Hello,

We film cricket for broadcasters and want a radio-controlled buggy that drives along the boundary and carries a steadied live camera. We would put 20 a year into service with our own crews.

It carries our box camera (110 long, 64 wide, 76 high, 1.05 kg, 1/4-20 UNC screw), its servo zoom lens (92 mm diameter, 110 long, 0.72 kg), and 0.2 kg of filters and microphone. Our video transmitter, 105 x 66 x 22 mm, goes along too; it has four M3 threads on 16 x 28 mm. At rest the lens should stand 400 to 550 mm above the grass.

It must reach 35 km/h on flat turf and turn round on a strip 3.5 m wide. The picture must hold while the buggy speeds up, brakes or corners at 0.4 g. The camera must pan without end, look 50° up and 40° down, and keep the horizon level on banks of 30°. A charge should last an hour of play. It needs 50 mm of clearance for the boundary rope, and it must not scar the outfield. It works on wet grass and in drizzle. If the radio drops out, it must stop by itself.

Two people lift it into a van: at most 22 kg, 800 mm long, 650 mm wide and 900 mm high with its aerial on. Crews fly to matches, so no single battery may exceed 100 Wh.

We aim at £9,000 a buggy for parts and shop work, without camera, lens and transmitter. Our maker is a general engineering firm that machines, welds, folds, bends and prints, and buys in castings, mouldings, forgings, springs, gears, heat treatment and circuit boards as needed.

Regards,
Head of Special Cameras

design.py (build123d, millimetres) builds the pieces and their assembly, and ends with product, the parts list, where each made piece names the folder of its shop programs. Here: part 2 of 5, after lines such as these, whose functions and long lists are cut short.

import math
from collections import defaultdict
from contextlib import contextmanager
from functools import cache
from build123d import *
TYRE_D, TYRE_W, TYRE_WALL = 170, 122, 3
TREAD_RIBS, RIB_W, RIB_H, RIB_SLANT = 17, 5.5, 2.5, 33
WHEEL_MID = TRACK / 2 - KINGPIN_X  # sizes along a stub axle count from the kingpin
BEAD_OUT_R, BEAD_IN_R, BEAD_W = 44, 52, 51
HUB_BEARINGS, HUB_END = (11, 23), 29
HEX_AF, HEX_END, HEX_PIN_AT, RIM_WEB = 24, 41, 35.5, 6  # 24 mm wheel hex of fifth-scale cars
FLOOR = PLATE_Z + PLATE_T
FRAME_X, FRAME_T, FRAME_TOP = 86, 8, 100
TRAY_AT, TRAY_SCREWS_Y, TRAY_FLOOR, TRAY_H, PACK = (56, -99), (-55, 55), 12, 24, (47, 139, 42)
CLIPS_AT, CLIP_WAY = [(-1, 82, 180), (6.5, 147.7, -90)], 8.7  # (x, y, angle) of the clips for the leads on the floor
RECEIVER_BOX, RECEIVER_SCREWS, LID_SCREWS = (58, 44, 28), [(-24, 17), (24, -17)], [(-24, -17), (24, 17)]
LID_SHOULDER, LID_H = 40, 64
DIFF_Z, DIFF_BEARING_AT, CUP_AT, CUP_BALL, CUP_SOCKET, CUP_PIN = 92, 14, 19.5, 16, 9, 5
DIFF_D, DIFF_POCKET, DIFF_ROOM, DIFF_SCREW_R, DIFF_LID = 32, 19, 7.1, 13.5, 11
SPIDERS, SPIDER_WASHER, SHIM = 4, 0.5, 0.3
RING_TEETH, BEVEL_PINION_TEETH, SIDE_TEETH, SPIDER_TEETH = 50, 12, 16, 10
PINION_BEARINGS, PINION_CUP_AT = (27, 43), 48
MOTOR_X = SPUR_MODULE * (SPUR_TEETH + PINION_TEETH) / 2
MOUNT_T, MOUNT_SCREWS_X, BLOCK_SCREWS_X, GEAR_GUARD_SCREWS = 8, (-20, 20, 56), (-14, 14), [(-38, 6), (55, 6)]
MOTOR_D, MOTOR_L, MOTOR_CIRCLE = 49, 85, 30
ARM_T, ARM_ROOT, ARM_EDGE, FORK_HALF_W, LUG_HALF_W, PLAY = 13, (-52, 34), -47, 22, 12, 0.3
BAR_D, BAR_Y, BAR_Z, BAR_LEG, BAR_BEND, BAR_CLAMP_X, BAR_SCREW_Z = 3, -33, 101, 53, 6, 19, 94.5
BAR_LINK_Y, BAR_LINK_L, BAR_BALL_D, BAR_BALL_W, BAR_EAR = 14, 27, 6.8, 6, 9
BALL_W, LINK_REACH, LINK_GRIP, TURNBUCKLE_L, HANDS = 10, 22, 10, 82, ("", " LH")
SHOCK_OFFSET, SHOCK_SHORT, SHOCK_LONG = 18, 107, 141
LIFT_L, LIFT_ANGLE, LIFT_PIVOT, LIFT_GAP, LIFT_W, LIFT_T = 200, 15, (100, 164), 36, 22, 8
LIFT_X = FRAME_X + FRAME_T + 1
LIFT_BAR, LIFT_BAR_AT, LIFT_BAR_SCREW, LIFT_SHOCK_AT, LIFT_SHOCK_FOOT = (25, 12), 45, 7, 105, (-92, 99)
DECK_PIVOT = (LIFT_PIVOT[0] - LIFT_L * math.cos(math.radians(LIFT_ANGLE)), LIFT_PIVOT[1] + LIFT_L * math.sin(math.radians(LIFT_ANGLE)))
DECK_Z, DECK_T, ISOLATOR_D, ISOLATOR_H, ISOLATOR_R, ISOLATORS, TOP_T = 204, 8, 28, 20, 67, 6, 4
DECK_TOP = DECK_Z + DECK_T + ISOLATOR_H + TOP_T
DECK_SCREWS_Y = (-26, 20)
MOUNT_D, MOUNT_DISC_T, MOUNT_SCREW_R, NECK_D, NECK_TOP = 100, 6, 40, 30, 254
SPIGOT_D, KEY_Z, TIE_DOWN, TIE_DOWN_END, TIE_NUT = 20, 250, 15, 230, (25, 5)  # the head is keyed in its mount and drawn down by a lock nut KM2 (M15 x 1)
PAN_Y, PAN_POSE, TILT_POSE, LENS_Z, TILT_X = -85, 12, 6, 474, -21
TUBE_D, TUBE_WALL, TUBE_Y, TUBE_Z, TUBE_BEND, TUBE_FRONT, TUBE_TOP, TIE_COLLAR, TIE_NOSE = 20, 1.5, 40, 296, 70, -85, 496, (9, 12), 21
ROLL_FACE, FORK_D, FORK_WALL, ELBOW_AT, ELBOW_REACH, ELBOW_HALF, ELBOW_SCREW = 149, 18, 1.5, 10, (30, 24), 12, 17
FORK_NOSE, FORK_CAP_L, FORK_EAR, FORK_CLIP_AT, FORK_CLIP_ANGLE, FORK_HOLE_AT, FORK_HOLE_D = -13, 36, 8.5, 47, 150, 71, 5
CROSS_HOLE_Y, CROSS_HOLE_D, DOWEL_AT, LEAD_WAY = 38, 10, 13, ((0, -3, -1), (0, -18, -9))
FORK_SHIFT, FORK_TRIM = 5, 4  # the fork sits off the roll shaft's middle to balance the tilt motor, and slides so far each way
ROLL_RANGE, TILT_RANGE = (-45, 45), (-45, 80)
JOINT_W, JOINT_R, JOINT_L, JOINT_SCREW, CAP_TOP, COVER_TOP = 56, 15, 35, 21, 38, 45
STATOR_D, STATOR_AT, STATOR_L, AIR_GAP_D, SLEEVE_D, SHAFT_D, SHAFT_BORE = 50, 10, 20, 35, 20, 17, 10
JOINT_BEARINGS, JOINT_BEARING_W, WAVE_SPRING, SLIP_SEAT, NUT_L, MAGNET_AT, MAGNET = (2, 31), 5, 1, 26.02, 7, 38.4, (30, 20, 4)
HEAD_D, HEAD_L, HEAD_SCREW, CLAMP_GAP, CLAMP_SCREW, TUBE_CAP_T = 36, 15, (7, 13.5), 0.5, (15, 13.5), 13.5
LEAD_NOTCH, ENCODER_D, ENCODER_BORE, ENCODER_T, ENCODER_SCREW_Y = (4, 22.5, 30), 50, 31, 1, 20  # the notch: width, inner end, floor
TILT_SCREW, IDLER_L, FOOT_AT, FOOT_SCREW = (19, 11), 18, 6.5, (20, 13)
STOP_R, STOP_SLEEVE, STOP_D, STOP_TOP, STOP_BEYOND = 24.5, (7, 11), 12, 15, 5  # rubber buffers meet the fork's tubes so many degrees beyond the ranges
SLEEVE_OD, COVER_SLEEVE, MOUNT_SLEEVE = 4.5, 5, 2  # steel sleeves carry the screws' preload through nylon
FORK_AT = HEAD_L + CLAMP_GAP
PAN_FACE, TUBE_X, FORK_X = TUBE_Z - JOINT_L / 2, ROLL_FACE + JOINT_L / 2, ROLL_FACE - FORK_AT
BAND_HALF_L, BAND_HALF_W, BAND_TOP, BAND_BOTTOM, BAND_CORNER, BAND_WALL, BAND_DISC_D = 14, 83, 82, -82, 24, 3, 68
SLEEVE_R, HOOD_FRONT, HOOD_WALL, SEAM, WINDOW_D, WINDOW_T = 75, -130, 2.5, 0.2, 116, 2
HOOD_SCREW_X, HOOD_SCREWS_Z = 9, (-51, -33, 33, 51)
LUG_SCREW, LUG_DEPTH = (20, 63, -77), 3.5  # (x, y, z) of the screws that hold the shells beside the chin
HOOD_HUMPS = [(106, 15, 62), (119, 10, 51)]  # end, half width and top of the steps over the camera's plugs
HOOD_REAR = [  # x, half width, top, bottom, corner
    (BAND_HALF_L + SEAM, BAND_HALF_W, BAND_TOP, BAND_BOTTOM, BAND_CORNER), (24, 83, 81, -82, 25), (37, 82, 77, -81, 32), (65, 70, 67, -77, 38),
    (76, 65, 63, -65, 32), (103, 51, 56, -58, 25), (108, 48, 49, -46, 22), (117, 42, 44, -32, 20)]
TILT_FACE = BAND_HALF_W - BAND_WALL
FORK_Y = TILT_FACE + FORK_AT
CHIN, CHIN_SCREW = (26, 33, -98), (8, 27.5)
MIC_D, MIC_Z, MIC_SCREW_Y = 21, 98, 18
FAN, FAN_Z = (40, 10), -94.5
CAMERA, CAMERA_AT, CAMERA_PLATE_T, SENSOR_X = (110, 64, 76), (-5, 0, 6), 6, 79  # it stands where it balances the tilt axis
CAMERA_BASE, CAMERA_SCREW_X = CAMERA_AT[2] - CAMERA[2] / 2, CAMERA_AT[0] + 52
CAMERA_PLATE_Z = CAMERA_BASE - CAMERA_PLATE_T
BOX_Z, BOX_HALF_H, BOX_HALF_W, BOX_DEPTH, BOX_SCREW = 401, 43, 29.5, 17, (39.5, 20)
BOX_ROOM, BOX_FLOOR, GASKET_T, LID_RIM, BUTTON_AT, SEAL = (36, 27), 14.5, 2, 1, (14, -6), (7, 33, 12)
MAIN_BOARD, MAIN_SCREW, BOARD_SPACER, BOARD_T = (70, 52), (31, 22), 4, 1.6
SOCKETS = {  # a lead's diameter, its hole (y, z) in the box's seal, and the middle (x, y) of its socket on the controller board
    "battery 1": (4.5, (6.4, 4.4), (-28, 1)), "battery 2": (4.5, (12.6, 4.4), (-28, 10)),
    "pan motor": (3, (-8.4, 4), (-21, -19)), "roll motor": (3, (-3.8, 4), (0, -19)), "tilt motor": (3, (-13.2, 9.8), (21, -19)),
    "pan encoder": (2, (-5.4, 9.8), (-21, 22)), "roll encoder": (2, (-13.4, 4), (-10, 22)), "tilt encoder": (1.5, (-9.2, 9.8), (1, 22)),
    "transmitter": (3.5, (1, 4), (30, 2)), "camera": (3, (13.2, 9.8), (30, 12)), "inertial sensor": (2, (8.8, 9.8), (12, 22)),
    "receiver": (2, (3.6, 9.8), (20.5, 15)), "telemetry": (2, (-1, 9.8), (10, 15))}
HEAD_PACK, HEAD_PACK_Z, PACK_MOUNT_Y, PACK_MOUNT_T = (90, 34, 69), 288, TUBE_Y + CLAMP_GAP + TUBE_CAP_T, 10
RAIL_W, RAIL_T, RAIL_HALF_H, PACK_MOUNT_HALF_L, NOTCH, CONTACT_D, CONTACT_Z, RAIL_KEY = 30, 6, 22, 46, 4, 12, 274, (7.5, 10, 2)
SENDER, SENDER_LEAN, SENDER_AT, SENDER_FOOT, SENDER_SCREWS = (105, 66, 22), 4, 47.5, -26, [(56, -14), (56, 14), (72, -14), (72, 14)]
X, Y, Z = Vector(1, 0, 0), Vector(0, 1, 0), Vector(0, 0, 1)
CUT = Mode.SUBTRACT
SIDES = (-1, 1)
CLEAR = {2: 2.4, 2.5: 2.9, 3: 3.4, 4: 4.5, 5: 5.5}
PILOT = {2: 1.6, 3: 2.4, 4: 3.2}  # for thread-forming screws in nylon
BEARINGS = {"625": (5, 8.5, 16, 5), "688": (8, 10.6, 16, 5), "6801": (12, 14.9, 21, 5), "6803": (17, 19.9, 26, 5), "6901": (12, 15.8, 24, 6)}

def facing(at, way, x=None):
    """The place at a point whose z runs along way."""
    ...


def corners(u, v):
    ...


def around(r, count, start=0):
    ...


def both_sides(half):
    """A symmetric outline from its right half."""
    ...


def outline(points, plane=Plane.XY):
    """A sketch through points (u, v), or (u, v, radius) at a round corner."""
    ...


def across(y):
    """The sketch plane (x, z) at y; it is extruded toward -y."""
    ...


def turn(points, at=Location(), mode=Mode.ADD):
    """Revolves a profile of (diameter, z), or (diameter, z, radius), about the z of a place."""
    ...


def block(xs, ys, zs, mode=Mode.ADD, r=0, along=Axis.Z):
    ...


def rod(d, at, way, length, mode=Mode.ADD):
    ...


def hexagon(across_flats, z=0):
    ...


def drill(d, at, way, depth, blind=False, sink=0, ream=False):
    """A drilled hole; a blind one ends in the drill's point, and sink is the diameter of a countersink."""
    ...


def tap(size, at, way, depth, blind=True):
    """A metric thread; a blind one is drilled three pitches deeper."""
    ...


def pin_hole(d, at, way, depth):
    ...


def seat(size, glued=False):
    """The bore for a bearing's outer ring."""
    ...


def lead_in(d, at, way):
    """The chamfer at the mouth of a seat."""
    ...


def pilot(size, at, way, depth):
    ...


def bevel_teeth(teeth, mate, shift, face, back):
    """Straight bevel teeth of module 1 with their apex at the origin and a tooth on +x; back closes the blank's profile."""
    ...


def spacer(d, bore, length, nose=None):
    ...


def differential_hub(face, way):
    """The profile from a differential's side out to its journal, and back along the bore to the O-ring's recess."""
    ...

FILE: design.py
def make_joint_barrel():
    with BuildPart() as barrel:
        turn([(0, -6), (6.3, -6), (6.95, -5.7), (6.95, 5.7), (6.3, 6), (0, 6)])
        drill(3.05, (0, -3.5, 0), Y, 7, ream=True)
    return barrel.part


def make_stub_axle():
    collar, end = HUB_BEARINGS[0], HEX_END + RIM_WEB + 15
    with BuildPart() as axle:
        turn([(0, 8), (15.2, 8), (15.2, -3), (16.6, -4), (20, -4), (20, collar - 2), (18, collar - 1), (15, collar - 1), (15, collar), (12, collar), (12, HEX_END - 1), (11, HEX_END - 0.5),
              (10, HEX_END - 0.5), (10, end - 1), (8, end), (0, end)])
        pin_hole(3, (0, -10, 0), Y, 20)
        pin_hole(4, (0, -6, HEX_PIN_AT), Y, 12)
    return axle.part


def make_wheel_hex():
    with BuildPart() as hub:
        extrude(hexagon(HEX_AF, HUB_END + 1), HEX_END - HUB_END - 1)
        rod(15, (0, 0, HUB_END), Z, 1)
        rod(12.03, (0, 0, HUB_END), Z, HEX_END - HUB_END, CUT)
        pin_hole(4, (0, -HEX_AF / 2, HEX_PIN_AT), Y, HEX_AF)
    return hub.part


def centre_bearing_plate(points, screws):
    """Drawn in (x, z) of the car, with the differential's side on z = 0."""
    with BuildPart() as plate:
        extrude(outline(points), MOUNT_T)
        rod(17.5, (0, DIFF_Z, 0), Z, MOUNT_T, CUT)
        rod(BEARINGS["6801"][2], (0, DIFF_Z, 0), Z, BEARINGS["6801"][3], CUT)
        lead_in(BEARINGS["6801"][2], (0, DIFF_Z, 0), Z)
        for x in screws:
            tap(4, (x, FLOOR, MOUNT_T / 2), Y, 10)
    return plate.part


def make_bearing_block():
    return centre_bearing_plate(both_sides([(22, FLOOR), (22, FLOOR + 12, 6), (13, DIFF_Z + 17, 12)]), BLOCK_SCREWS_X)


def make_motor_mount():
    """Seen from the motor's side, so the motor lies toward -x. Motor face: four M4 on a 30 circle."""
    with BuildPart() as mount:
        add(centre_bearing_plate([(-64, FLOOR), (26, FLOOR), (26, FLOOR + 12, 6), (13, DIFF_Z + 17, 12), (-64, DIFF_Z + 28, 22)], [-x for x in MOUNT_SCREWS_X]))
        rod(18, (-MOTOR_X, DIFF_Z, 0), Z, MOUNT_T, CUT)
        for x, y in around(MOTOR_CIRCLE / 2, 4, 45):
            rod(8, (x - MOTOR_X, DIFF_Z + y, 0), Z, 4, CUT)
            drill(CLEAR[4], (x - MOTOR_X, DIFF_Z + y, 0), Z, MOUNT_T)
    return mount.part


def make_gear_guard():
    (left, y), (right, _), top = *GEAR_GUARD_SCREWS, DIFF_Z + 33
    with BuildPart() as guard:
        extrude(outline([(left - 5, FLOOR), (right + 5, FLOOR), (right + 5, DIFF_Z + 14, 14), (12, top + 4, 30), (left + 2, top, 28), (left - 5, FLOOR + 14, 10)], across(DIFF_BEARING_AT - 0.5)), 24)
        extrude(outline([(left + 5, FLOOR), (right - 5, FLOOR), (right - 3, DIFF_Z + 12, 12), (11, top + 1.5, 28), (left + 5, top - 2, 28)], across(DIFF_BEARING_AT)), 22.5, mode=CUT)
        block((-18, 18), (-20, 0), (FLOOR - 20, DIFF_Z + 18), CUT, r=17, along=Axis.Y)
        for x in (left, right):
            pilot(4, (x, y, FLOOR), Z, 13)
    return guard.part


def make_rim():
    inner, outer, wall, web = WHEEL_MID - BEAD_W, WHEEL_MID + BEAD_W, 3, HEX_END + RIM_WEB
    big, small = 2 * BEAD_IN_R, 2 * BEAD_OUT_R
    with BuildPart() as rim:
        turn([(big - 2 * wall, inner - 2), (big + 5, inner - 2), (big + 5, inner), (big, inner), (big, 10), (small, HEX_END), (small, outer), (small + 6, outer), (small + 6, outer + 2, 0.8),
              (small - 2 * wall, outer + 2, 1), (small - 2 * wall, web + 7, 6), (30, web), (10.3, web), (10.3, HEX_END), (20, HEX_END), (20, HUB_END + 3), (36, HUB_END + 3), (38, HEX_END + 2, 3),
              (small - 2 * wall, web + 1, 3), (small - 2 * wall, HEX_END - 1), (big - 2 * wall, 9)])
        extrude(hexagon(HEX_AF + PLAY, HUB_END), HEX_END - HUB_END, mode=CUT)
        for angle in range(0, 360, 60):  # ribs behind the dish
            extrude(outline([(17, HUB_END + 4), (42.5, HEX_END - 3), (42.5, web + 3), (17, web - 1)], Plane.XZ.rotated((0, 0, angle))), 1.25, both=True)
    return rim.part


# ---------------------------------------------------------------- boxes on the chassis

def make_battery_tray():
    (w, l), floor, wall = (v / 2 + 0.5 for v in PACK[:2]), TRAY_FLOOR, 2.5
    with BuildPart() as tray:
        block((-w - wall, w + wall), (-l - wall, l + wall), (0, TRAY_H), r=3)
        block((-w, w), (-l, l), (floor, TRAY_H), CUT)
        block((-w - wall, w + wall), (-11, 11), (0, floor - 4), CUT)  # the strap passes under the floor
        for s in SIDES:
            block((s * w, s * (w + wall)), (-11, 11), (0, TRAY_H), CUT)
            block((-w + 3, w - 3), (s * 15, s * 47), (0, floor), CUT, r=5)
        for y in TRAY_SCREWS_Y:
            pilot(4, (0, y, 0), Z, floor)
    return tray.part


def make_cable_clip():
    """Holds two leads on the floor, 20 mm under the centre shaft."""
    with BuildPart() as clip:
        rod(9, (0, 0, 0), Z, 13)
        block((0, CLIP_WAY + 6), (-4.5, 4.5), (0, 6))
        block((CLIP_WAY - 3.4, CLIP_WAY + 3.4), (-4.5, 4.5), (0, 3.1), CUT)
        pilot(4, (0, 0, 0), Z, 13)
    return clip.part


def make_receiver_box():
    w, l, h = RECEIVER_BOX[0] / 2, RECEIVER_BOX[1] / 2, RECEIVER_BOX[2]
    with BuildPart() as box:
        block((-w, w), (-l, l), (0, h), r=5)
        block((2 - w, w - 2), (2 - l, l - 2), (2, h), CUT, r=3)
        for x, y in RECEIVER_SCREWS + LID_SCREWS:
            rod(9, (x, y, 0), Z, h)
        for x, y in RECEIVER_SCREWS:
            pilot(4, (x, y, 0), Z, 13)
        for x, y in LID_SCREWS:
            pilot(3, (x, y, h), -Z, 11)
        block((-w, 3 - w), (-7, 3), (2, 6), CUT)  # for the leads on the floor
        block((-2, 2), (-l, 3 - l), (h - 4, h), CUT)  # for the lead to the head
    return box.part


def make_receiver_lid():
    """The receiver's aerials stand in its dome, above the metal of the frames."""
    w, l, wall = RECEIVER_BOX[0] / 2, RECEIVER_BOX[1] / 2, 2

    def dome(inset):
        return [outline([(x, y, 5 - inset) for x, y in ((-a, -b), (a, -b), (a, b), (-a, b))], Plane.XY.offset(z))
                for a, b, z in ((w - inset, l - inset, 0), (w - inset, l - inset, LID_SHOULDER - inset / 3), (w - 13 - inset, l - 10 - inset, LID_H - inset))]

    with BuildPart() as lid:
        loft(dome(0), ruled=True)
        for x, y in LID_SCREWS:  # open corners for the screws
            block((x - math.copysign(4.5, x), 2 * x), (y - math.copysign(4.5, y), 2 * y), (3, LID_H), CUT, r=4)
        with BuildPart(mode=CUT):
            loft(dome(wall), ruled=True)
            for x, y in LID_SCREWS:
                block((x - math.copysign(4.5 + wall, x), 2 * x), (y - math.copysign(4.5 + wall, y), 2 * y), (0, LID_H), CUT, r=6)
        for s in SIDES:  # lips that locate it
            extrude(outline([(s * y, z) for y, z in ((l - 4.3, -2), (l - 2.3, -2), (l - 2.3, 0), (l - 1, 0), (l - 1, 4), (l - 4.3, 2))], Plane.YZ.offset(4)), 10)
        for x, y in LID_SCREWS:
            rod(CLEAR[3], (x, y, 0), Z, 3, CUT)
    return lid.part


# ---------------------------------------------------------------- sprung deck

def make_lift_arm():
    """A truss along x between two bearings, which go in from the top."""
    with BuildPart() as arm:
        with BuildSketch():
            SlotCenterPoint((LIFT_L / 2, 0), (0, 0), LIFT_W)
        extrude(amount=LIFT_T)
        for k, mid in enumerate((24, 66, 87, 127, 148, 169)):
            way = (-1) ** k
            extrude(outline([(mid - 12.5, -way * 6, 2), (mid + 12.5, -way * 6, 2), (mid, way * 6.8, 2)]), LIFT_T, mode=CUT)
        for x in (0, LIFT_L):
            rod(13, (x, 0, 0), Z, LIFT_T, CUT)
            rod(seat("625"), (x, 0, LIFT_T), -Z, BEARINGS["625"][3], CUT)
            lead_in(seat("625"), (x, 0, LIFT_T), -Z)
        for s in SIDES:
            drill(CLEAR[5], (LIFT_BAR_AT + s * LIFT_BAR_SCREW, 0, LIFT_T), -Z, LIFT_T)
        tap(4, (LIFT_SHOCK_AT, 0, LIFT_T), -Z, LIFT_T, blind=False)
    return arm.part


def make_lift_bar():
    """Ties a left and a right arm against the head's sway; two screws at each end take its twist."""
    with BuildPart() as bar:
        with BuildSketch(Plane.XY.offset(-LIFT_X)):
            Rectangle(*LIFT_BAR)
        extrude(amount=2 * LIFT_X)
        for x, z in corners(LIFT_BAR_SCREW, LIFT_X):
            tap(5, (x, 0, z), -Z * math.copysign(1, z), 11)
    return bar.part


def make_pivot_spacer():
    return spacer(8.4, 5.1, LIFT_X + LIFT_T - BEARINGS["625"][3] - FRAME_X - FRAME_T)


def make_shock_foot():
    return spacer(13, 4.2, LIFT_X + LIFT_T + SHOCK_OFFSET - BALL_W / 2 - FRAME_X - FRAME_T, nose=8)


def make_deck_bracket():
    """Drawn in (y, z) about its upper pivot."""
    edge, (back, ahead) = DECK_Z + DECK_T / 2 - DECK_PIVOT[1], (PAN_Y - DECK_PIVOT[0] + y for y in DECK_SCREWS_Y)
    with BuildPart() as bracket:
        extrude(outline([(-10, -LIFT_GAP - 10, 8), (10, -LIFT_GAP - 10, 8), (ahead + 9, edge - 5, 6), (ahead + 7, edge + 7, 5), (8, 11, 9), (-9, 11, 9), (back - 8, edge + 4, 6), (back - 7, edge - 7, 6)]), FRAME_T)
        for y in (0, -LIFT_GAP):
            tap(5, (0, y, FRAME_T), -Z, FRAME_T, blind=False)
        for x in (back, ahead):  # sunk on both faces, so that it serves left and right
            drill(CLEAR[4], (x, edge, FRAME_T), -Z, FRAME_T, sink=9.2)
            drill(CLEAR[4], (x, edge, 0), Z, FRAME_T, sink=9.2)
    return bracket.part


def deck_plate(half, thickness):
    with BuildPart() as plate:
        extrude(outline(both_sides([(x, -y, r) for x, y, r in reversed(half)] + half)), thickness)
    return plate.part


def make_lower_deck():
    with BuildPart() as plate:
        add(deck_plate([(FRAME_X, 38, 8), (54, 80, 14)], DECK_T))
        block((-46, 46), (-42, 42), (0, DECK_T), CUT, r=30)
        for x, y in around(ISOLATOR_R, ISOLATORS):
            drill(CLEAR[5], (x, y, DECK_T), -Z, DECK_T)
        for s in SIDES:
            for y in DECK_SCREWS_Y:
                tap(4, (s * FRAME_X, y, DECK_T / 2), -s * X, 10)
    return plate.part


def make_upper_deck():
    with BuildPart() as plate:
        add(deck_plate([(89, 22, 20), (50, 80, 20)], TOP_T))
        rod(TIE_NUT[0] + 11, (0, 0, 0), Z, TOP_T, CUT)  # for the lock nut's socket spanner
        for x, y in around(ISOLATOR_R, ISOLATORS):
            drill(CLEAR[5], (x, y, TOP_T), -Z, TOP_T)
        for x, y in around(MOUNT_SCREW_R, 4, 45):
            drill(CLEAR[4], (x, y, TOP_T), -Z, TOP_T)
    return plate.part


def make_head_mount():
    """The socket that the head drops into; the pan shaft's shoulder is drawn down on its neck."""
    top = NECK_TOP - DECK_TOP
    with BuildPart() as mount:
        turn([(SPIGOT_D, 0), (MOUNT_D, 0), (MOUNT_D, MOUNT_DISC_T - 1.5), (MOUNT_D - 3, MOUNT_DISC_T), (NECK_D, MOUNT_DISC_T), (NECK_D, top), (SPIGOT_D + 1, top), (SPIGOT_D, top - 0.5)])
        for x, y in around(MOUNT_SCREW_R, 4, 45):
            tap(4, (x, y, 0), Z, MOUNT_DISC_T, blind=False)
        block((-2.04, 2.04), (0, NECK_D), (KEY_Z - DECK_TOP - 2.5, top), CUT)  # keyway
    return mount.part


# ---------------------------------------------------------------- the head's joints

def joint_square(z=0, inset=0):
    half = JOINT_W / 2 - inset
    return outline([(x, y, JOINT_R - inset) for x, y in ((-half, -half), (half, -half), (half, half), (-half, half))], Plane.XY.offset(z))


def motor_bore():
    """From the back: the stator's seat, the room of its windings, and the seat in which the front bearing slides against its wave spring."""
    lip, wall, (width, _, floor) = JOINT_BEARINGS[0] - WAVE_SPRING, JOINT_BEARINGS[0] + JOINT_BEARING_W, LEAD_NOTCH
    turn([(0, 0), (22.5, 0), (22.5, lip), (SLIP_SEAT, lip), (SLIP_SEAT, wall), (STATOR_D - 2, wall), (STATOR_D - 2, STATOR_AT), (STATOR_D, STATOR_AT), (STATOR_D, JOINT_L), (0, JOINT_L)], mode=CUT)
    for d, mouth in ((SLIP_SEAT, wall), (STATOR_D, JOINT_L)):
        lead_in(d, (0, 0, mouth), -Z)
    block((-JOINT_W, 0), (-width / 2, width / 2), (floor, JOINT_L), CUT)  # the motor's lead is laid in here with its plug on


def stop_place(angle):
    return STOP_R * math.cos(math.radians(angle)), STOP_R * math.sin(math.radians(angle))


STOP_LEAD = math.degrees(math.asin((FORK_D + STOP_D) / 2 / STOP_R))  # a tube meets a buffer so far before their middles would meet
ROLL_STOP = stop_place(180)
TILT_STOPS = [stop_place(end + s * (STOP_BEYOND + STOP_LEAD)) for s, end in zip(SIDES, TILT_RANGE)]
CHEEK_SCREWS = [(s * x, y) for s in SIDES for x, y in ((JOINT_SCREW, -JOINT_SCREW), (23, 18))]  # the upper heads keep clear of the tilt stop's buffer


def make_motor_housing():
    """Pan and roll: the two tubes are clamped to its sides."""
    half, face = JOINT_W / 2, TUBE_Y - CLAMP_GAP
    with BuildPart() as housing:
        extrude(outline(both_sides([(22, -face), (half, -18, 20), (half, 18, 20), (22, face)])), JOINT_L)
        motor_bore()
        tap(4, (*ROLL_STOP, 0), Z, 6.5)  # takes the roll stop, and drains the pan motor
        for s in SIDES:
            rod(TUBE_D, (-half, s * TUBE_Y, JOINT_L / 2), X, JOINT_W, CUT)
            for x, z in corners(*CLAMP_SCREW):
                tap(3, (x, s * face, JOINT_L / 2 + z), -s * Y, 9.5)
        for x, y in corners(JOINT_SCREW, JOINT_SCREW):
            tap(3, (x, y, JOINT_L), -Z, 8)
    return housing.part


def cradle_cheek(length):
    """A tilt pivot's housing; the camera plate is screwed up against its foot."""
    half = JOINT_W / 2
    with BuildPart() as cheek:
        extrude(outline(both_sides([(half, CAMERA_BASE, 2), (half, half, JOINT_R)])), length)
        block((-half, half), (CAMERA_BASE, -half), (0, FOOT_AT), CUT)
        for x, y in CHEEK_SCREWS:
            tap(3, (x, y, 0), Z, 7)
        for s in SIDES:
            tap(4, (s * FOOT_SCREW[0], CAMERA_BASE, FOOT_SCREW[1]), Y, 7.5)
    return cheek.part


def make_tilt_housing():
    with BuildPart() as housing:
        add(cradle_cheek(JOINT_L))
        motor_bore()
        for x, y in corners(JOINT_SCREW, JOINT_SCREW):
            tap(3, (x, y, JOINT_L), -Z, 8)
        for x, y in corners(*TILT_SCREW):
            tap(3, (x, y, 0), Z, JOINT_BEARINGS[0] + JOINT_BEARING_W, blind=False)
    return housing.part


def make_idler_housing():
    lip, wall, ring = JOINT_BEARINGS[0], JOINT_BEARINGS[0] + JOINT_BEARING_W, seat("6803")
    with BuildPart() as housing:
        add(cradle_cheek(IDLER_L))
        turn([(0, 0), (22.5, 0), (22.5, lip), (ring, lip), (ring, wall), (36, wall), (36, IDLER_L), (0, IDLER_L)], mode=CUT)
        lead_in(ring, (0, 0, wall), -Z)
        for x, y in corners(*TILT_SCREW):
            tap(3, (x, y, 0), Z, 7)
        for x, y in TILT_STOPS:
            tap(4, (x, y, 0), Z, 6.5)
    return housing.part


def make_motor_cap():
    low = JOINT_BEARINGS[1]
    with BuildPart() as cap:
        extrude(joint_square(JOINT_L), CAP_TOP - JOINT_L)
        rod(STATOR_D - 0.04, (0, 0, JOINT_L), -Z, 2)
        rod(31, (0, 0, low), Z, JOINT_L - low)
        rod(22.5, (0, 0, low), Z, CAP_TOP - low, CUT)
        rod(seat("6803"), (0, 0, low), Z, JOINT_BEARING_W, CUT)
        lead_in(seat("6803"), (0, 0, low), Z)
        for x, y in corners(JOINT_SCREW, JOINT_SCREW):
            drill(CLEAR[3], (x, y, CAP_TOP), -Z, CAP_TOP - JOINT_L)
        block((-JOINT_W, -LEAD_NOTCH[1]), (-LEAD_NOTCH[0] / 2, LEAD_NOTCH[0] / 2), (low, CAP_TOP), CUT, r=LEAD_NOTCH[0] / 2 - 0.01)
        for s in SIDES:
            tap(2, (0, s * ENCODER_SCREW_Y, CAP_TOP), -Z, CAP_TOP - JOINT_L + 2, blind=False)
    return cap.part

def cover_shell():
    with BuildPart() as cover:
        extrude(joint_square(CAP_TOP), COVER_TOP - CAP_TOP)
        rod(ENCODER_D + 1, (0, 0, CAP_TOP), Z, COVER_TOP - CAP_TOP - 1.5, CUT)
        block((-JOINT_W / 2, -20), (-8, 8), (CAP_TOP, COVER_TOP - 1.5), CUT)  # the leads leave here
        for x, y in corners(JOINT_SCREW, JOINT_SCREW):
            rod(SLEEVE_OD + 0.2, (x, y, CAP_TOP), Z, COVER_SLEEVE, CUT)
            rod(6, (x, y, CAP_TOP + COVER_SLEEVE), Z, COVER_TOP - CAP_TOP, CUT)
    return cover.part


def make_motor_cover():
    with BuildPart() as cover:
        add(cover_shell())
        rod(9, (0, 0, CAP_TOP), Z, COVER_TOP - CAP_TOP, CUT)
    return cover.part


def make_tilt_cover():
    """The leads run in its slot to the hollow shaft."""
    with BuildPart() as cover:
        add(make_motor_cover())
        block((-19, 0), (-4.4, 4.4), (CAP_TOP, COVER_TOP), CUT, r=2)
    return cover.part


SENDER_PLACE = Pos(0, 0, SENDER_AT) * Rot(0, SENDER_LEAN, 0)


def make_transmitter_bracket():
    """The roll motor's cover, carried up to hold the transmitter."""
    over, top, slope = JOINT_W / 2 + PLAY, 78, math.tan(math.radians(SENDER_LEAN))
    with BuildPart() as bracket:
        add(cover_shell())
        block((26, over + 1), (-17.5, 17.5), (CAP_TOP, COVER_TOP))
        extrude(outline([(over, 12), (49, 13, 3), (49, 31, 1), (top, 30.5, 2), (top, SENDER_AT - top * slope), (over, SENDER_AT - over * slope)], across(20)), 40)
        for x, y in SENDER_SCREWS:
            at, way = (SENDER_PLACE * Pos(x, y, 0)).position, Plane(SENDER_PLACE).z_dir
            rod(CLEAR[3], at, -way, 20, CUT)
            rod(6.2, at - way * 8, -way, 12, CUT)
    return bracket.part


def journal(end):
    """From the shoulder under the front bearing to the thread M17 x 1 at the end."""
    return [(19.8, -1), (19.8, JOINT_BEARINGS[0]), (SHAFT_D, JOINT_BEARINGS[0]), (SHAFT_D, end - 0.7), (SHAFT_D - 1.4, end)]


def fork_shaft(end):
    with BuildPart() as shaft:
        turn([(SHAFT_BORE, -HEAD_L), (HEAD_D - 1, -HEAD_L), (HEAD_D, 0.5 - HEAD_L), (HEAD_D, -1), *journal(end), (SHAFT_BORE, end)])
        rod(FORK_D, (-HEAD_D / 2, 0, -FORK_AT), X, HEAD_D, CUT)
        for x, y in corners(*HEAD_SCREW):
            tap(3, (x, y, -HEAD_L), Z, 8)
    return shaft.part


SHAFT_END, IDLER_END = (z + JOINT_BEARING_W + NUT_L - 1 for z in reversed(JOINT_BEARINGS))


def make_joint_shaft():
    """Roll and tilt. At roll two dowels key the cross tube against the fork's weight; at tilt the encoder's lead leaves by the slanted hole."""
    inside, outside = map(Vector, LEAD_WAY)
    with BuildPart() as shaft:
        add(fork_shaft(SHAFT_END))
        for s in SIDES:
            pin_hole(4, (s * DOWEL_AT, 0, -1), -Z, 6.5)
        drill(3, outside + (outside - inside).normalized(), (inside - outside).normalized(), (outside - inside).length + 0.5)
    return shaft.part


def make_idler_shaft():
    return fork_shaft(IDLER_END)


def make_pan_shaft():
    neck, foot, end, spigot = NECK_TOP - PAN_FACE, DECK_TOP + 3 - PAN_FACE, TIE_DOWN_END - PAN_FACE, SPIGOT_D - 0.04
    with BuildPart() as shaft:
        turn([(SHAFT_BORE, end), (TIE_DOWN - 1.4, end), (TIE_DOWN, end + 0.7), (TIE_DOWN, foot), (spigot - 2, foot), (spigot, foot + 1), (spigot, neck), (NECK_D - 1, neck), (NECK_D - 1, -1), *journal(SHAFT_END),
              (12.5, SHAFT_END), (12.5, SHAFT_END - 20), (SHAFT_BORE, SHAFT_END - 20)])  # room of the slip ring
        pin_hole(4, (0, spigot / 2, KEY_Z - PAN_FACE), -Y, 5.5)
    return shaft.part


def make_rotor_sleeve():
    low, high = JOINT_BEARINGS[0] + JOINT_BEARING_W, JOINT_BEARINGS[1]
    with BuildPart() as sleeve:
        turn([(SHAFT_D + 0.04, low), (19.8, low), (19.8, low + 1), (24, low + 1), (24, STATOR_AT), (SLEEVE_D - 0.05, STATOR_AT), (SLEEVE_D - 0.05, high - 0.3), (SLEEVE_D - 0.65, high), (SHAFT_D + 0.04, high)])
    return sleeve.part


def make_shaft_nut():
    """Thread M17 x 1; it carries the encoder's ring magnet."""
    with BuildPart() as nut:
        turn([(SHAFT_D, 0), (19.9, 0), (19.9, NUT_L), (SHAFT_D, NUT_L)])
        block((-11, 11), (-1.5, 1.5), (NUT_L - 1, NUT_L), CUT)
    return nut.part


def make_encoder_board():
    with BuildPart() as board:
        with BuildSketch():
            Circle(ENCODER_D / 2)
            Circle(ENCODER_BORE / 2, mode=CUT)
            with Locations(*((0, s * ENCODER_SCREW_Y) for s in SIDES)):
                Circle(1.1, mode=CUT)
        extrude(amount=ENCODER_T)
    return board.part


def make_controller_board():
    with BuildPart() as board:
        with BuildSketch():
            RectangleRounded(*MAIN_BOARD, 3)
            with Locations(*corners(*MAIN_SCREW)):
                Circle(1.1, mode=CUT)
        extrude(amount=BOARD_T)
    return board.part


# ---------------------------------------------------------------- pan link and roll fork

def make_pan_tube():
    with BuildPart() as tube:
        with BuildLine() as path:
            FilletPolyline((TUBE_FRONT, 0, TUBE_Z), (TUBE_X, 0, TUBE_Z), (TUBE_X, 0, TUBE_TOP), radius=TUBE_BEND)
        with BuildSketch(Plane((TUBE_FRONT, 0, TUBE_Z), z_dir=X)):
            Circle(TUBE_D / 2)
            Circle(TUBE_D / 2 - TUBE_WALL, mode=CUT)
        sweep(path=path.line)
    return tube.part


def make_tube_cap():
    """About its tube, which runs along z; the housing lies toward -y."""
    half_l, half_w, top = 22, JOINT_L / 2, CLAMP_GAP + TUBE_CAP_T
    with BuildPart() as cap:
        extrude(outline(both_sides([(half_w, CLAMP_GAP), (half_w, top, 1)]), Plane.XY.offset(-half_l)), 2 * half_l)
        rod(TUBE_D, (0, 0, -half_l), Z, 2 * half_l, CUT)
        for z, x in corners(*CLAMP_SCREW):
            drill(CLEAR[3], (x, top, z), -Y, TUBE_CAP_T)
    return cap.part


def make_tube_tie():
    """Closes and joins the tubes' front ends; it is of steel, to weigh against the roll motor and the transmitter."""
    with BuildPart() as tie:
        with BuildSketch(Plane.YZ.offset(-TIE_NOSE)):
            SlotCenterToCenter(2 * TUBE_Y, TUBE_D + 4)
        extrude(amount=TIE_NOSE + 17)
        with BuildSketch(Plane.YZ.offset(TIE_COLLAR[0])):
            SlotCenterToCenter(2 * TUBE_Y, TUBE_D + 11)
        extrude(amount=TIE_COLLAR[1] - TIE_COLLAR[0])
        for s in SIDES:
            rod(TUBE_D + 0.2, (0, s * TUBE_Y, 0), X, 20, CUT)
    return tie.part


def rail(gap):
    """The dovetail of a head battery, in (x, y) from the battery's back"""
    return both_sides([(RAIL_W / 2 - 3 + gap, 0), (RAIL_W / 2 + gap, -2), (RAIL_W / 2 + gap, -RAIL_T - gap)])


def make_battery_mount():
    """About the pan tube's level; the battery slides down its face on y = 0."""
    mid, half_l, top = HEAD_PACK_Z - TUBE_Z, PACK_MOUNT_HALF_L, 20
    with BuildPart() as mount:
        block((-half_l, half_l), (-PACK_MOUNT_T, 0), (mid - RAIL_HALF_H - 4, top), r=8, along=Axis.Y)
        extrude(outline(rail(0.2), Plane.XY.offset(mid - RAIL_HALF_H)), 60, mode=CUT)
        loft([outline(rail(gap), Plane.XY.offset(z)) for gap, z in ((0.2, top - 4), (1.7, top))], mode=CUT)  # leads the battery in
        block((RAIL_KEY[0] + PLAY, RAIL_KEY[1] - PLAY), (-PACK_MOUNT_T, RAIL_KEY[2] - RAIL_T - PLAY), (mid - RAIL_HALF_H, top - 5))  # lets it in one way up only
        for x, z in corners(*CLAMP_SCREW):
            rod(SLEEVE_OD + 0.2, (x, -PACK_MOUNT_T, z), Y, MOUNT_SLEEVE, CUT)
            rod(6.2, (x, MOUNT_SLEEVE - PACK_MOUNT_T, z), Y, PACK_MOUNT_T, CUT)
        rod(CLEAR[4], (half_l, -PACK_MOUNT_T / 2, 0), -X, half_l - 10.5, CUT)
        rod(5, (half_l, -PACK_MOUNT_T / 2, 0), -X, 8.5, CUT)  # for the lock screw's insert M4
        for s in SIDES:
            block((s * 22, s * (half_l - 5)), (-PACK_MOUNT_T, 0), (mid - RAIL_HALF_H + 1, -7), CUT, r=4, along=Axis.Y)
        rod(CONTACT_D + 0.2, (0, 0, CONTACT_Z - TUBE_Z), -Y, PACK_MOUNT_T, CUT)
    return mount.part


def box_saddles():
    for s in SIDES:
        rod(TUBE_D, (-BOX_HALF_H, s * TUBE_Y, 0), X, 2 * BOX_HALF_H, CUT)


def box_room(low, high):
    block((-BOX_ROOM[0], BOX_ROOM[0]), (-BOX_ROOM[1], BOX_ROOM[1]), (low, high), CUT, r=4.2)


def make_box_front():
    """The lid of the controller box, from the joint plane up z; x runs up the tubes, whose inner sides it grips."""
    with BuildPart() as shell:
        block((-BOX_HALF_H, BOX_HALF_H), (-BOX_HALF_W, BOX_HALF_W), (LID_RIM, BOX_DEPTH), r=5)
        fillet(shell.edges().group_by(Axis.Z)[-1], 2)
        block((TUBE_Z + TUBE_BEND + 4 - BOX_Z, BOX_HALF_H - 6), (2 - TUBE_Y, TUBE_Y - 2), (LID_RIM, 13), r=1.5, along=Axis.X)
        box_saddles()
        box_room(0, BOX_DEPTH - 2)
        block((-BOX_HALF_H, 0), (-SEAL[1] / 2, SEAL[1] / 2), (0, LID_RIM + SEAL[2]), CUT)  # for the leads' seal
        rod(12.2, (*BUTTON_AT, 0), Z, BOX_DEPTH, CUT)
        for x, y in corners(*BOX_SCREW):
            pilot(3, (x, y, 0), Z, 13)
        for s in SIDES:  # clips for the fork's cables
            block((-3, 19), (s * 16.5, s * (BOX_HALF_W + 0.5)), (BOX_DEPTH - 2, BOX_DEPTH + 7), r=1.5, along=Axis.X)
            block((-3, 19), (s * 18.5, s * 28), (BOX_DEPTH + 1, BOX_DEPTH + 5), CUT, r=1.5, along=Axis.X)
    return shell.part


def make_box_back():
    """The closed tray of the controller board; it is of metal, and leads the board's heat into the tubes."""
    side = [(BOX_HALF_H, BOX_HALF_W, 5), (15, BOX_HALF_W, 5.5), (15, TUBE_Y - 2, 1.5)]
    with BuildPart() as tray:
        extrude(outline(both_sides([(x, -y, r) for x, y, r in reversed(side)] + side), Plane.XY.offset(PLAY)), BOX_DEPTH - PLAY)
        chamfer(tray.edges().group_by(Axis.Z)[-1], 1)
        box_saddles()
        box_room(0, BOX_FLOOR)
        for x, y in corners(*MAIN_SCREW):
            tap(2, (x, y, BOX_DEPTH), -Z, BOX_DEPTH - BOX_FLOOR, blind=False)
        for x, y in corners(*BOX_SCREW):
            drill(CLEAR[3], (x, y, BOX_DEPTH), -Z, BOX_DEPTH - PLAY)
    return tray.part


def make_box_gasket():
    """Closed-cell foam, squeezed by a third"""
    with BuildPart() as gasket:
        block((-BOX_HALF_H, BOX_HALF_H), (-BOX_HALF_W, BOX_HALF_W), (0, GASKET_T), r=5)
        box_room(0, GASKET_T)
        for x, y in corners(*BOX_SCREW):
            rod(3, (x, y, 0), Z, GASKET_T, CUT)
    return gasket.part


def make_cable_seal():
    """Drawn in (y, z) of the lid. Each hole is slit to the edge, so that a lead goes in with its plug on"""
    thick, width, height = SEAL
    with BuildPart() as seal:
        block((-width / 2 - 0.2, width / 2 + 0.2), (LID_RIM, LID_RIM + height + 0.2), (0, thick))
        for d, hole, _ in SOCKETS.values():
            drill(d, (*hole, thick), -Z, thick)
    return seal.part


def fork_tube(start, end, holes):
    with BuildPart() as tube:
        turn([(FORK_D - 2 * FORK_WALL, start), (FORK_D, start), (FORK_D, end), (FORK_D - 2 * FORK_WALL, end)])
        for d, side, z in holes:
            drill(d, side * FORK_D / 2 + z * Z, -side, FORK_D / 2 - 4)
    return tube.part


def make_cross_tube():
    """The roll shaft's dowels stand in its two slots, so that it slides for balance and cannot turn."""
    holes = [(CROSS_HOLE_D, Y, s * CROSS_HOLE_Y - FORK_SHIFT) for s in SIDES] + [(3.1, s * Y, s * (FORK_Y - ELBOW_SCREW)) for s in SIDES]
    with BuildPart() as tube:
        add(fork_tube(ELBOW_AT - FORK_Y, FORK_Y - ELBOW_AT, holes))
        with BuildSketch(Plane.YZ):
            with Locations(*((0, s * DOWEL_AT - FORK_SHIFT) for s in SIDES)):
                SlotCenterToCenter(2 * FORK_TRIM, 4.06, rotation=90)
        extrude(amount=FORK_D, mode=CUT)
    return tube.part


CLIP_SIDE = Vector(math.cos(math.radians(FORK_CLIP_ANGLE)), math.sin(math.radians(FORK_CLIP_ANGLE)), 0)


def make_fork_tube():
    corner_at = FORK_X - TILT_X
    with BuildPart() as tube:
        add(fork_tube(FORK_NOSE, corner_at - ELBOW_AT, [(9, X, 0), (FORK_HOLE_D, Y, FORK_HOLE_AT), (3.1, Y, corner_at - ELBOW_SCREW)]))
        tap(3, CLIP_SIDE * FORK_D / 2 + FORK_CLIP_AT * Z, -CLIP_SIDE, FORK_WALL + 0.5, blind=False)
    return tube.part


def make_lead_clip():
    """About a fork tube, which runs along z; it holds the tilt encoder's lead on the tube's side y."""
    r, wall, half = FORK_D / 2, 1.5, 3.5
    with BuildPart() as clip:
        turn([(FORK_D, -half), (FORK_D + 2 * wall, -half), (FORK_D + 2 * wall, half), (FORK_D, half)])
        rod(4.6, (0, r + 0.8, -half), Z, 2 * half)
        extrude(outline([(0, 0), (4, 2 * r), (-2 * r, 2 * r), (-2 * r, 2)], Plane.XY.offset(-half)), 2 * half, mode=Mode.INTERSECT)
        rod(2 * half - 0.2, CLIP_SIDE * (r - 1), CLIP_SIDE, 3)
        rod(FORK_D, (0, 0, -half), Z, 2 * half, CUT)
        block((-0.8, 0.8), (0, r + 1.6), (-half, half), CUT, r=0.7)
        rod(CLEAR[3], (0, 0, 0), CLIP_SIDE, FORK_D, CUT)
    return clip.part


def make_fork_elbow():
    """About the corner of the tubes' axes; the fork tube leaves along -x, the cross tube along -y. The leads are helped round through the plugged hole."""
    half, (along, inward), bore = ELBOW_HALF, ELBOW_REACH, FORK_D - 2 * FORK_WALL
    with BuildPart() as elbow:
        extrude(outline([(-along, -half, 2), (-half, -half, 6), (-half, -inward, 2), (half, -inward, 2), (half, half, 3), (-along, half, 2)], Plane.XY.offset(-half)), 2 * half)
        chamfer(elbow.edges().group_by(Axis.Z)[0] + elbow.edges().group_by(Axis.Z)[-1], 1.5)
        for way, reach in ((X, along), (Y, inward)):  # a tube stops on the cone, and a screw's tip clocks it while the glue sets
            drill(FORK_D + 0.1, -reach * way, way, reach - ELBOW_AT, blind=True, sink=FORK_D + 1.1)
            tap(3, -ELBOW_SCREW * way - half * Z, Z, half - FORK_D / 2 + 0.5, blind=False)
        drill(bore, (0, half, 0), -Y, half + ELBOW_AT)
        drill(bore, (-along, 0, 0), X, along, blind=True)
    return elbow.part


def make_fork_cap():
    """About its tube, which runs along z; the shaft's head lies toward -y."""
    half_w, top = HEAD_SCREW[1] + 3.5, FORK_D / 2 + 2.5
    with BuildPart() as cap:
        extrude(outline(both_sides([(half_w, CLAMP_GAP), (half_w, FORK_EAR, 0.5), (9.3, FORK_EAR, 5.5), (5, top, 4)]), Plane.XY.offset(-FORK_CAP_L / 2)), FORK_CAP_L)
        rod(FORK_D, (0, 0, -FORK_CAP_L / 2), Z, FORK_CAP_L, CUT)
        for z, x in corners(*HEAD_SCREW):
            drill(CLEAR[3], (x, FORK_EAR, z), -Y, FORK_EAR - CLAMP_GAP)
    return cap.part


# ---------------------------------------------------------------- hood

def hood_section(x, half_w, top, bottom, corner, wall=0):
    """An octagon with round corners across x, drawn in by wall."""
    w, high, low, c, r = half_w - wall, top - wall, bottom + wall, corner - 0.6 * wall, 16 - wall
    return outline(both_sides([(w - c, low, r), (w, low + c, r), (w, high - c, r), (w - c, high, r)]), Plane.YZ.offset(x))


BAND = (BAND_HALF_W, BAND_TOP, BAND_BOTTOM, BAND_CORNER)


def lug_screw(way, s):
    """Where a screw's head bears on the slope beside the chin; z looks outward."""
    x, y, z = LUG_SCREW
    return facing((way * x, s * y, z), (0, s, -1), X)


def hood_band():
    with BuildPart() as band:
        extrude(hood_section(-BAND_HALF_L, *BAND), 2 * BAND_HALF_L)
        extrude(hood_section(-BAND_HALF_L, *BAND, BAND_WALL), 2 * BAND_HALF_L, mode=CUT)
    return band.part


def make_hood_ring():
    """It carries only the shells, the chin and the microphone's clip; the camera stands on the metal cradle inside."""
    with BuildPart() as ring:
        extrude(hood_section(-3, *BAND, 1), 6)  # rib
        extrude(hood_section(-3, *BAND, 13), 6, mode=CUT)
        block((-3, 3), (-BAND_HALF_W, BAND_HALF_W), (CAMERA_PLATE_Z - 1, JOINT_W / 2 + 0.5), CUT)
        add(hood_band())
        block((-10, 10), (-18, 18), (BAND_BOTTOM, BAND_BOTTOM + 14), CUT, r=4)  # the fan blows up through here
        for x, y in corners(*CHIN_SCREW):
            rod(7, (x, y, BAND_BOTTOM), Z, 12)
            pilot(3, (x, y, BAND_BOTTOM), Z, 12)
        for s in SIDES:  # for the microphone's clip
            rod(7, (0, s * MIC_SCREW_Y, BAND_TOP), -Z, 12)
            pilot(3, (0, s * MIC_SCREW_Y, BAND_TOP), -Z, 12)
        for s in SIDES:
            block((-8, 8), (s * 18, s * FAN[0] / 2), (FAN_Z + FAN[1], BAND_BOTTOM))  # holds the fan down
            with Locations(lug_screw(0, s) * Pos(0, 0, -LUG_DEPTH)):  # lugs under the shells
                Box(2 * LUG_SCREW[0] + 8, 7.5, 11, align=(Align.CENTER, Align.CENTER, Align.MAX))
                Box(2 * BAND_HALF_L, 7.5, 4)
            for way in SIDES:
                with Locations(lug_screw(way, s)):
                    Hole(PILOT[3] / 2, 15)
            rod(BAND_DISC_D, (0, s * TILT_FACE, 0), s * Y, BAND_WALL)
            rod(HEAD_D + 1, (0, s * TILT_FACE, 0), s * Y, BAND_WALL, CUT)
            for x, z in CHEEK_SCREWS + corners(*TILT_SCREW) + [(a * HOOD_SCREW_X, z) for a in SIDES for z in HOOD_SCREWS_Z]:
                rod(CLEAR[3], (x, s * TILT_FACE, z), s * Y, BAND_WALL, CUT)
        for x, z in TILT_STOPS:
            rod(STOP_SLEEVE[0] + 0.4, (x, TILT_FACE, z), Y, BAND_WALL, CUT)
    return ring.part


def hood_tabs(way):
    """Notches a shell for the tilt pivots, and gives it the tabs that reach under the ring"""
    for s in SIDES:
        rod(BAND_DISC_D + 0.6, (0, s * (TILT_FACE - SEAM), 0), s * Y, 5, CUT)
        block((-JOINT_W / 2 - 0.4, JOINT_W / 2 + 0.4), (s * TILT_FACE, s * (TILT_FACE - 15)), (-JOINT_W / 2 - 0.4, JOINT_W / 2 + 0.4), CUT)
        for up in SIDES:
            low, high = up * (JOINT_W / 2 + 1), up * (HOOD_SCREWS_Z[-1] + 4)
            block((way * 4, way * 22), (s * (TILT_FACE - 6), s * TILT_FACE), (low, high))
            block((way * (BAND_HALF_L + SEAM), way * 22), (s * (TILT_FACE - 6), s * (TILT_FACE + 1.5)), (up * (BAND_DISC_D / 2 + 1), high))
        for z in HOOD_SCREWS_Z:
            rod(4, (way * HOOD_SCREW_X, s * TILT_FACE, z), -s * Y, 6, CUT)  # for a heat-set insert M3
        turn([(0, 0.1 - LUG_DEPTH), (8, 0.1 - LUG_DEPTH), (8, -1), (0, -1)], lug_screw(way, s))
        turn([(0, -4), (CLEAR[3], -4), (CLEAR[3], 0), (6.5, 0), (6.5, 3), (0, 3)], lug_screw(way, s), CUT)
    add(hood_band(), mode=CUT)


def hood_flare(wall, end):
    """The skin that flows from the band's octagon into the round sleeve."""
    start, flare, points, rows = -BAND_HALF_L - SEAM + bool(wall), (24, 60), 56, 19
    edge = hood_section(0, *BAND, wall).outer_wire()
    rim = sorted((math.atan2(p.Z, p.Y), math.hypot(p.Y, p.Z)) for p in (edge.position_at(k / 720) for k in range(720)))
    spokes = [min(rim, key=lambda p: abs(p[0] - math.pi * (2 * k + 1 - points) / points)) for k in range(points)]
    sections = []
    for x in (start + (end - start) * k / (rows - 1) for k in range(rows)):
        t = min(max((-x - flare[0]) / (flare[1] - flare[0]), 0), 1)
        share = t * t * (3 - 2 * t)
        radii = [(a, r + (SLEEVE_R - wall - r) * share - 2.4 * wall * t * (1 - t) * (r - SLEEVE_R + wall) / 26) for a, r in spokes]
        sections.append(Wire([Edge.make_spline([Vector(x, r * math.cos(a), r * math.sin(a)) for a, r in radii], periodic=True, parameters=list(range(points + 1)))]))
    return Solid.make_loft(sections)


def make_hood_front():
    face_t = 6
    with BuildPart() as hood:
        add(hood_flare(0, HOOD_FRONT))
        fillet(hood.faces().sort_by(Axis.X)[0].edges(), 6)
        add(hood_flare(HOOD_WALL, HOOD_FRONT + face_t), mode=CUT)
        turn([(0, 0), (WINDOW_D - 6, 0), (WINDOW_D - 10, 2), (WINDOW_D - 10, face_t - WINDOW_T), (WINDOW_D + 2, face_t - WINDOW_T), (WINDOW_D + 2, face_t + 1), (0, face_t + 1)], facing((HOOD_FRONT, 0, 0), X), CUT)
        hood_tabs(-1)
    return hood.part


def make_hood_rear():
    first, last = HOOD_REAR[0], HOOD_REAR[-1]
    inside = [(first[0] - 1, *first[1:]), *((x - 1, *rest) for x, *rest in HOOD_REAR[1:-1]), (last[0] - HOOD_WALL, *last[1:])]
    with BuildPart() as hood:
        loft([hood_section(*row) for row in HOOD_REAR], ruled=True)
        for end, half_w, top in HOOD_HUMPS:
            block((end - 22, end), (-half_w, half_w), (top - 12, top), r=3, along=Axis.X)
        loft([hood_section(*row, HOOD_WALL) for row in inside], ruled=True, mode=CUT)
        for end, half_w, top in HOOD_HUMPS:
            block((end - 22, end - HOOD_WALL), (HOOD_WALL - half_w, half_w - HOOD_WALL), (top - 12 + HOOD_WALL, top - HOOD_WALL), CUT)
        block((last[0] - 4, last[0]), (-27, 27), (-18, 30), CUT, r=8, along=Axis.X)  # the camera's panel is reached here
        hood_tabs(1)
    return hood.part


def make_hood_chin():
    (half_l, half_w, low), room = CHIN, FAN[0] / 2 + PLAY
    with BuildPart() as chin:
        block((-half_l, half_l), (-half_w, half_w), (low, BAND_BOTTOM), r=6)
        chamfer(chin.edges().group_by(Axis.Z)[0], 3)
        block((-room, room), (-room, room), (FAN_Z, BAND_BOTTOM), CUT, r=2)  # the fan draws through the slots in its floor
        rod(FAN[0] - 2, (0, 0, FAN_Z), -Z, 1.5, CUT)
        for x in range(-15, 16, 5):
            half = round(math.sqrt(18.5**2 - x**2))
            block((x - 1.6, x + 1.6), (-half, half), (low, FAN_Z), CUT, r=1.5)
        for s in SIDES:
            block((s * BAND_HALF_L, s * half_l), (-half_w, half_w), (BAND_BOTTOM - 0.5, BAND_BOTTOM), CUT)
        for x, y in corners(*CHIN_SCREW):
            rod(CLEAR[3], (x, y, low), Z, BAND_BOTTOM - low, CUT)
            rod(6.2, (x, y, low), Z, BAND_BOTTOM - low - 4, CUT)
    return chin.part


def make_microphone_clip():
    """Stands on the hood's ring; the microphone lies along x and snaps in from above."""
    with BuildPart() as clip:
        block((-7, 7), (-MIC_SCREW_Y - 4, MIC_SCREW_Y + 4), (BAND_TOP, BAND_TOP + 4), r=3)
        block((-7, 7), (-9, 9), (BAND_TOP, MIC_Z - 8))
        rod(MIC_D + 4, (-7, 0, MIC_Z), X, 14)
        rod(MIC_D, (-7, 0, MIC_Z), X, 14, CUT)
        block((-7, 7), (-8.5, 8.5), (MIC_Z, MIC_Z + MIC_D), CUT)
        for s in SIDES:
            rod(CLEAR[3], (0, s * MIC_SCREW_Y, BAND_TOP), Z, 4, CUT)
    return clip.part


def make_camera_plate():
    """Its wings join the two tilt pivots into one stiff cradle. The camera slides in its slot to balance the tilt axis; the slot takes a 1/4-20 UNC screw"""
    wing, span = FOOT_SCREW[0] + 6, TILT_FACE - FOOT_AT - 0.5
    half = [(SENSOR_X + 14, 24, 6), (wing, 24, 12), (wing, span, 4), (-wing, span, 4)]
    with BuildPart() as plate:
        extrude(outline([(x, -y, r) for x, y, r in reversed(half)] + half), CAMERA_PLATE_T)
        block((CAMERA_SCREW_X - 14, CAMERA_SCREW_X + 10), (-3.3, 3.3), (0, CAMERA_PLATE_T), CUT, r=3.29)
        for x, y in corners(FOOT_SCREW[0], TILT_FACE - FOOT_SCREW[1]):
            drill(CLEAR[4], (x, y, CAMERA_PLATE_T), -Z, CAMERA_PLATE_T)
        for s in SIDES:
            tap(3, (SENSOR_X, s * 14, CAMERA_PLATE_T), -Z, CAMERA_PLATE_T, blind=False)
    return plate.part


# ---------------------------------------------------------------- bought pieces

def screw(head, d, length):
    """Its head bears on z = 0, and its shank points to -z."""
    cap_d, button_d = {2: 3.8, 2.5: 4.5, 3: 5.5, 4: 7, 5: 8.5}[d], 1.9 * d
    heads = {"cap": [(d, 0), (cap_d, 0), (cap_d, 0.9 * d), (0.9 * cap_d, d), (0, d)],
             "button": [(d, 0), (button_d, 0), (button_d, 0.08 * d), (0.9 * button_d, 0.22 * d), (0.4 * button_d, 0.55 * d), (0, 0.55 * d)],
             "countersunk": [(d, -0.62 * d), (2.24 * d, 0), (0, 0)],
             "thumb": [(d, 0), (14, 0), (14, 5), (12, 6), (0, 6)]}
    top = heads[head][-1][1]
    with BuildPart() as part:
        turn([(0, -length), (0.76 * d, -length), (d, 0.12 * d - length), *heads[head]])
        if head != "thumb":
            extrude(hexagon((0.78 if head == "cap" else 0.6) * d, top), -0.4 * d, mode=CUT)
    return part.part


def lock_nut(d, across_flats, height, total):
    with BuildPart() as nut:
        extrude(hexagon(across_flats), height)
        rod(0.94 * across_flats, (0, 0, 0), Z, total)
        rod(d, (0, 0, 0), Z, total, CUT)
    return nut.part


def make_slotted_nut():
    outside, height = TIE_NUT
    with BuildPart() as nut:
        turn([(TIE_DOWN, 0), (outside, 0), (outside, height - 1), (outside - 4, height), (TIE_DOWN, height)])
        with PolarLocations(outside / 2, 4):
            Box(4, 4, 2 * height, mode=CUT)
    return nut.part


def dowel(d, length):
    with BuildPart() as pin:
        turn([(0, 0), (d - 0.6, 0), (d, 0.3), (d, length - 0.3), (d - 0.6, length), (0, length)])
    return pin.part


def o_ring(bore, cord):
    with BuildPart() as ring:
        Torus((bore + cord) / 2, cord / 2)
    return ring.part


def bearing_ring(size, inner):
    bore, between, outside, width = BEARINGS[size]
    seat_d, race = (bore, between) if inner else (outside, between + 0.1)
    with BuildPart() as ring:
        turn([(seat_d, 0), (race, 0), (race, width / 2 - 0.6), (race + 1.2, width / 2), (race, width / 2 + 0.6), (race, width), (seat_d, width)])
    return ring.part


def make_e_clip():
    with BuildPart() as clip:
        add(spacer(9, 4, 0.7))
        block((1, 5), (-1.7, 1.7), (0, 0.7), CUT)
    return clip.part


def make_link_ball():
    with BuildPart() as ball:
        Sphere(BALL_W / 2)
        rod(5.6, (0, 0, -BALL_W / 2), Z, BALL_W)
        rod(4, (0, 0, -BALL_W / 2), Z, BALL_W, CUT)
    return ball.part


def make_link_housing():
    """Its shank runs along x."""
    with BuildPart() as housing:
        rod(14, (0, 0, -2.5), Z, 5)
        turn([(0, 5.5), (4.8, 5.5), (4.8, 6.5), (8, 9.5), (8, LINK_REACH), (5, LINK_REACH), (5, LINK_REACH - LINK_GRIP - 3), (0, LINK_REACH - LINK_GRIP - 3)], facing((0, 0, 0), X))
        Sphere(BALL_W / 2 + 0.03, mode=CUT)
    return housing.part


def make_bar_link():
    """Along x from its lower ball."""
    with BuildPart() as link:
        block((0, BAR_LINK_L), (-2.2, 2.2), (-1.7, 1.7))
        for x in (0, BAR_LINK_L):
            rod(10, (x, 0, -1.7), Z, 3.4)
            add(Pos(x, 0, 0) * Solid.make_sphere(BAR_BALL_D / 2 + 0.03), mode=CUT)
    return link.part


def make_bar_ball():
    with BuildPart() as ball:
        Sphere(BAR_BALL_D / 2)
        rod(4.4, (0, 0, -BAR_BALL_W / 2), Z, BAR_BALL_W)
        rod(BAR_D + 0.05, (0, 0, -BAR_BALL_D / 2), Z, BAR_BALL_D, CUT)
        block((-4, 4), (-4, 4), (-BAR_BALL_W / 2, BAR_BALL_W / 2), Mode.INTERSECT)
    return ball.part


def make_shock_bladder():
    """With the cap's recess it holds 0.97 ml of air, against the 0.67 ml that the rod displaces; its rim is squeezed by a fifth."""
    with BuildPart() as bladder:
        turn([(0, -3.8), (12.4, -3.8), (14.8, 1.25), (20.6, 1.25), (20.6, 0), (16.4, 0), (13.6, -4.6), (0, -4.6)])
    return bladder.part


def make_ring_gear():
    with BuildPart() as gear:
        add(bevel_teeth(RING_TEETH, BEVEL_PINION_TEETH, -0.35, 7.5, [(49, DIFF_LID - 1), (47, DIFF_LID), (0, DIFF_LID)]))
        rod(DIFF_D, (0, 0, 0), Z, DIFF_LID, CUT)
        turn([(DIFF_D, DIFF_ROOM), (DIFF_D, DIFF_LID), *differential_hub(DIFF_LID, 1)])
        for x, y in around(DIFF_SCREW_R, 4, 45):
            rod(CLEAR[2.5], (x, y, DIFF_ROOM), Z, DIFF_LID, CUT)
    return gear.part


def gear_shaft(start, cup):
    """The 8 mm shaft of a bevel gear, cross-drilled for its drive cup."""
    rod(8, (0, 0, start), Z, cup + CUP_SOCKET - start)
    rod(3, (0, -4, cup + CUP_PIN), Y, 8, CUT)


def make_bevel_pinion():
    shoulder = PINION_BEARINGS[0]
    with BuildPart() as gear:
        add(bevel_teeth(BEVEL_PINION_TEETH, RING_TEETH, 0.35, 7.5, [(10.2, shoulder), (0, shoulder)]))
        gear_shaft(shoulder, PINION_CUP_AT)
    return gear.part


def make_side_gear():
    back = DIFF_ROOM - SHIM - 0.1
    with BuildPart() as gear:
        add(bevel_teeth(SIDE_TEETH, SPIDER_TEETH, -0.25, 3.2, [(14, back), (0, back)]))
        gear_shaft(back, CUP_AT)
    return gear.part


def make_spider_gear():
    back = DIFF_POCKET / 2 - SPIDER_WASHER - 0.1
    with BuildPart() as gear:
        add(bevel_teeth(SPIDER_TEETH, SIDE_TEETH, 0.25, 3.2, [(7.4, back), (0, back)]))
        rod(3.05, (0, 0, 0), Z, 10, CUT)
    return gear.part


def tyre_line(out, ends):
    """The carcass moved out by so much: a crown between two shoulders, which run on to the angles in ends."""
    crown_r, shoulder_r = 180, 20
    side, top = TYRE_W / 2 - RIB_H / 2 - shoulder_r, TYRE_D / 2 - RIB_H
    bend = math.asin(side / (crown_r - shoulder_r))
    centre = top - crown_r + (crown_r - shoulder_r) * math.cos(bend)

    def shoulder(s, angle):
        return Vector(centre + (shoulder_r + out) * math.cos(angle), 0, s * (side + (shoulder_r + out) * math.sin(angle)))

    arcs = [Edge.make_three_point_arc(shoulder(s, bend), shoulder(s, 1), shoulder(s, math.radians(end))) for s, end in zip(SIDES, ends)]
    return [*arcs, Edge.make_three_point_arc(shoulder(-1, bend), Vector(top + out, 0, 0), shoulder(1, bend))], [arc.position_at(1) for arc in arcs]

def tyre_section(lines, beads=((), ())):
    """The face between two lines of the carcass; beads are the corners (radius, width) that join their ends."""
    (outer, starts), (inner, ends) = lines
    joins = [Wire.make_polygon([a, *((r, 0, w) for r, w in bead), b], close=False) for a, bead, b in zip(starts, beads, ends)]
    return Face(Wire([*outer, *inner, *joins[0].edges(), *joins[1].edges()]))


BEADS = [[(BEAD_IN_R + 2.7, -BEAD_W - 2), (BEAD_IN_R + 2.7, -BEAD_W), (BEAD_IN_R, -BEAD_W), (BEAD_IN_R, 5 - BEAD_W)],
         [(BEAD_OUT_R + 3.2, BEAD_W + 2), (BEAD_OUT_R + 3.2, BEAD_W), (BEAD_OUT_R, BEAD_W), (BEAD_OUT_R, BEAD_W - 5)]]
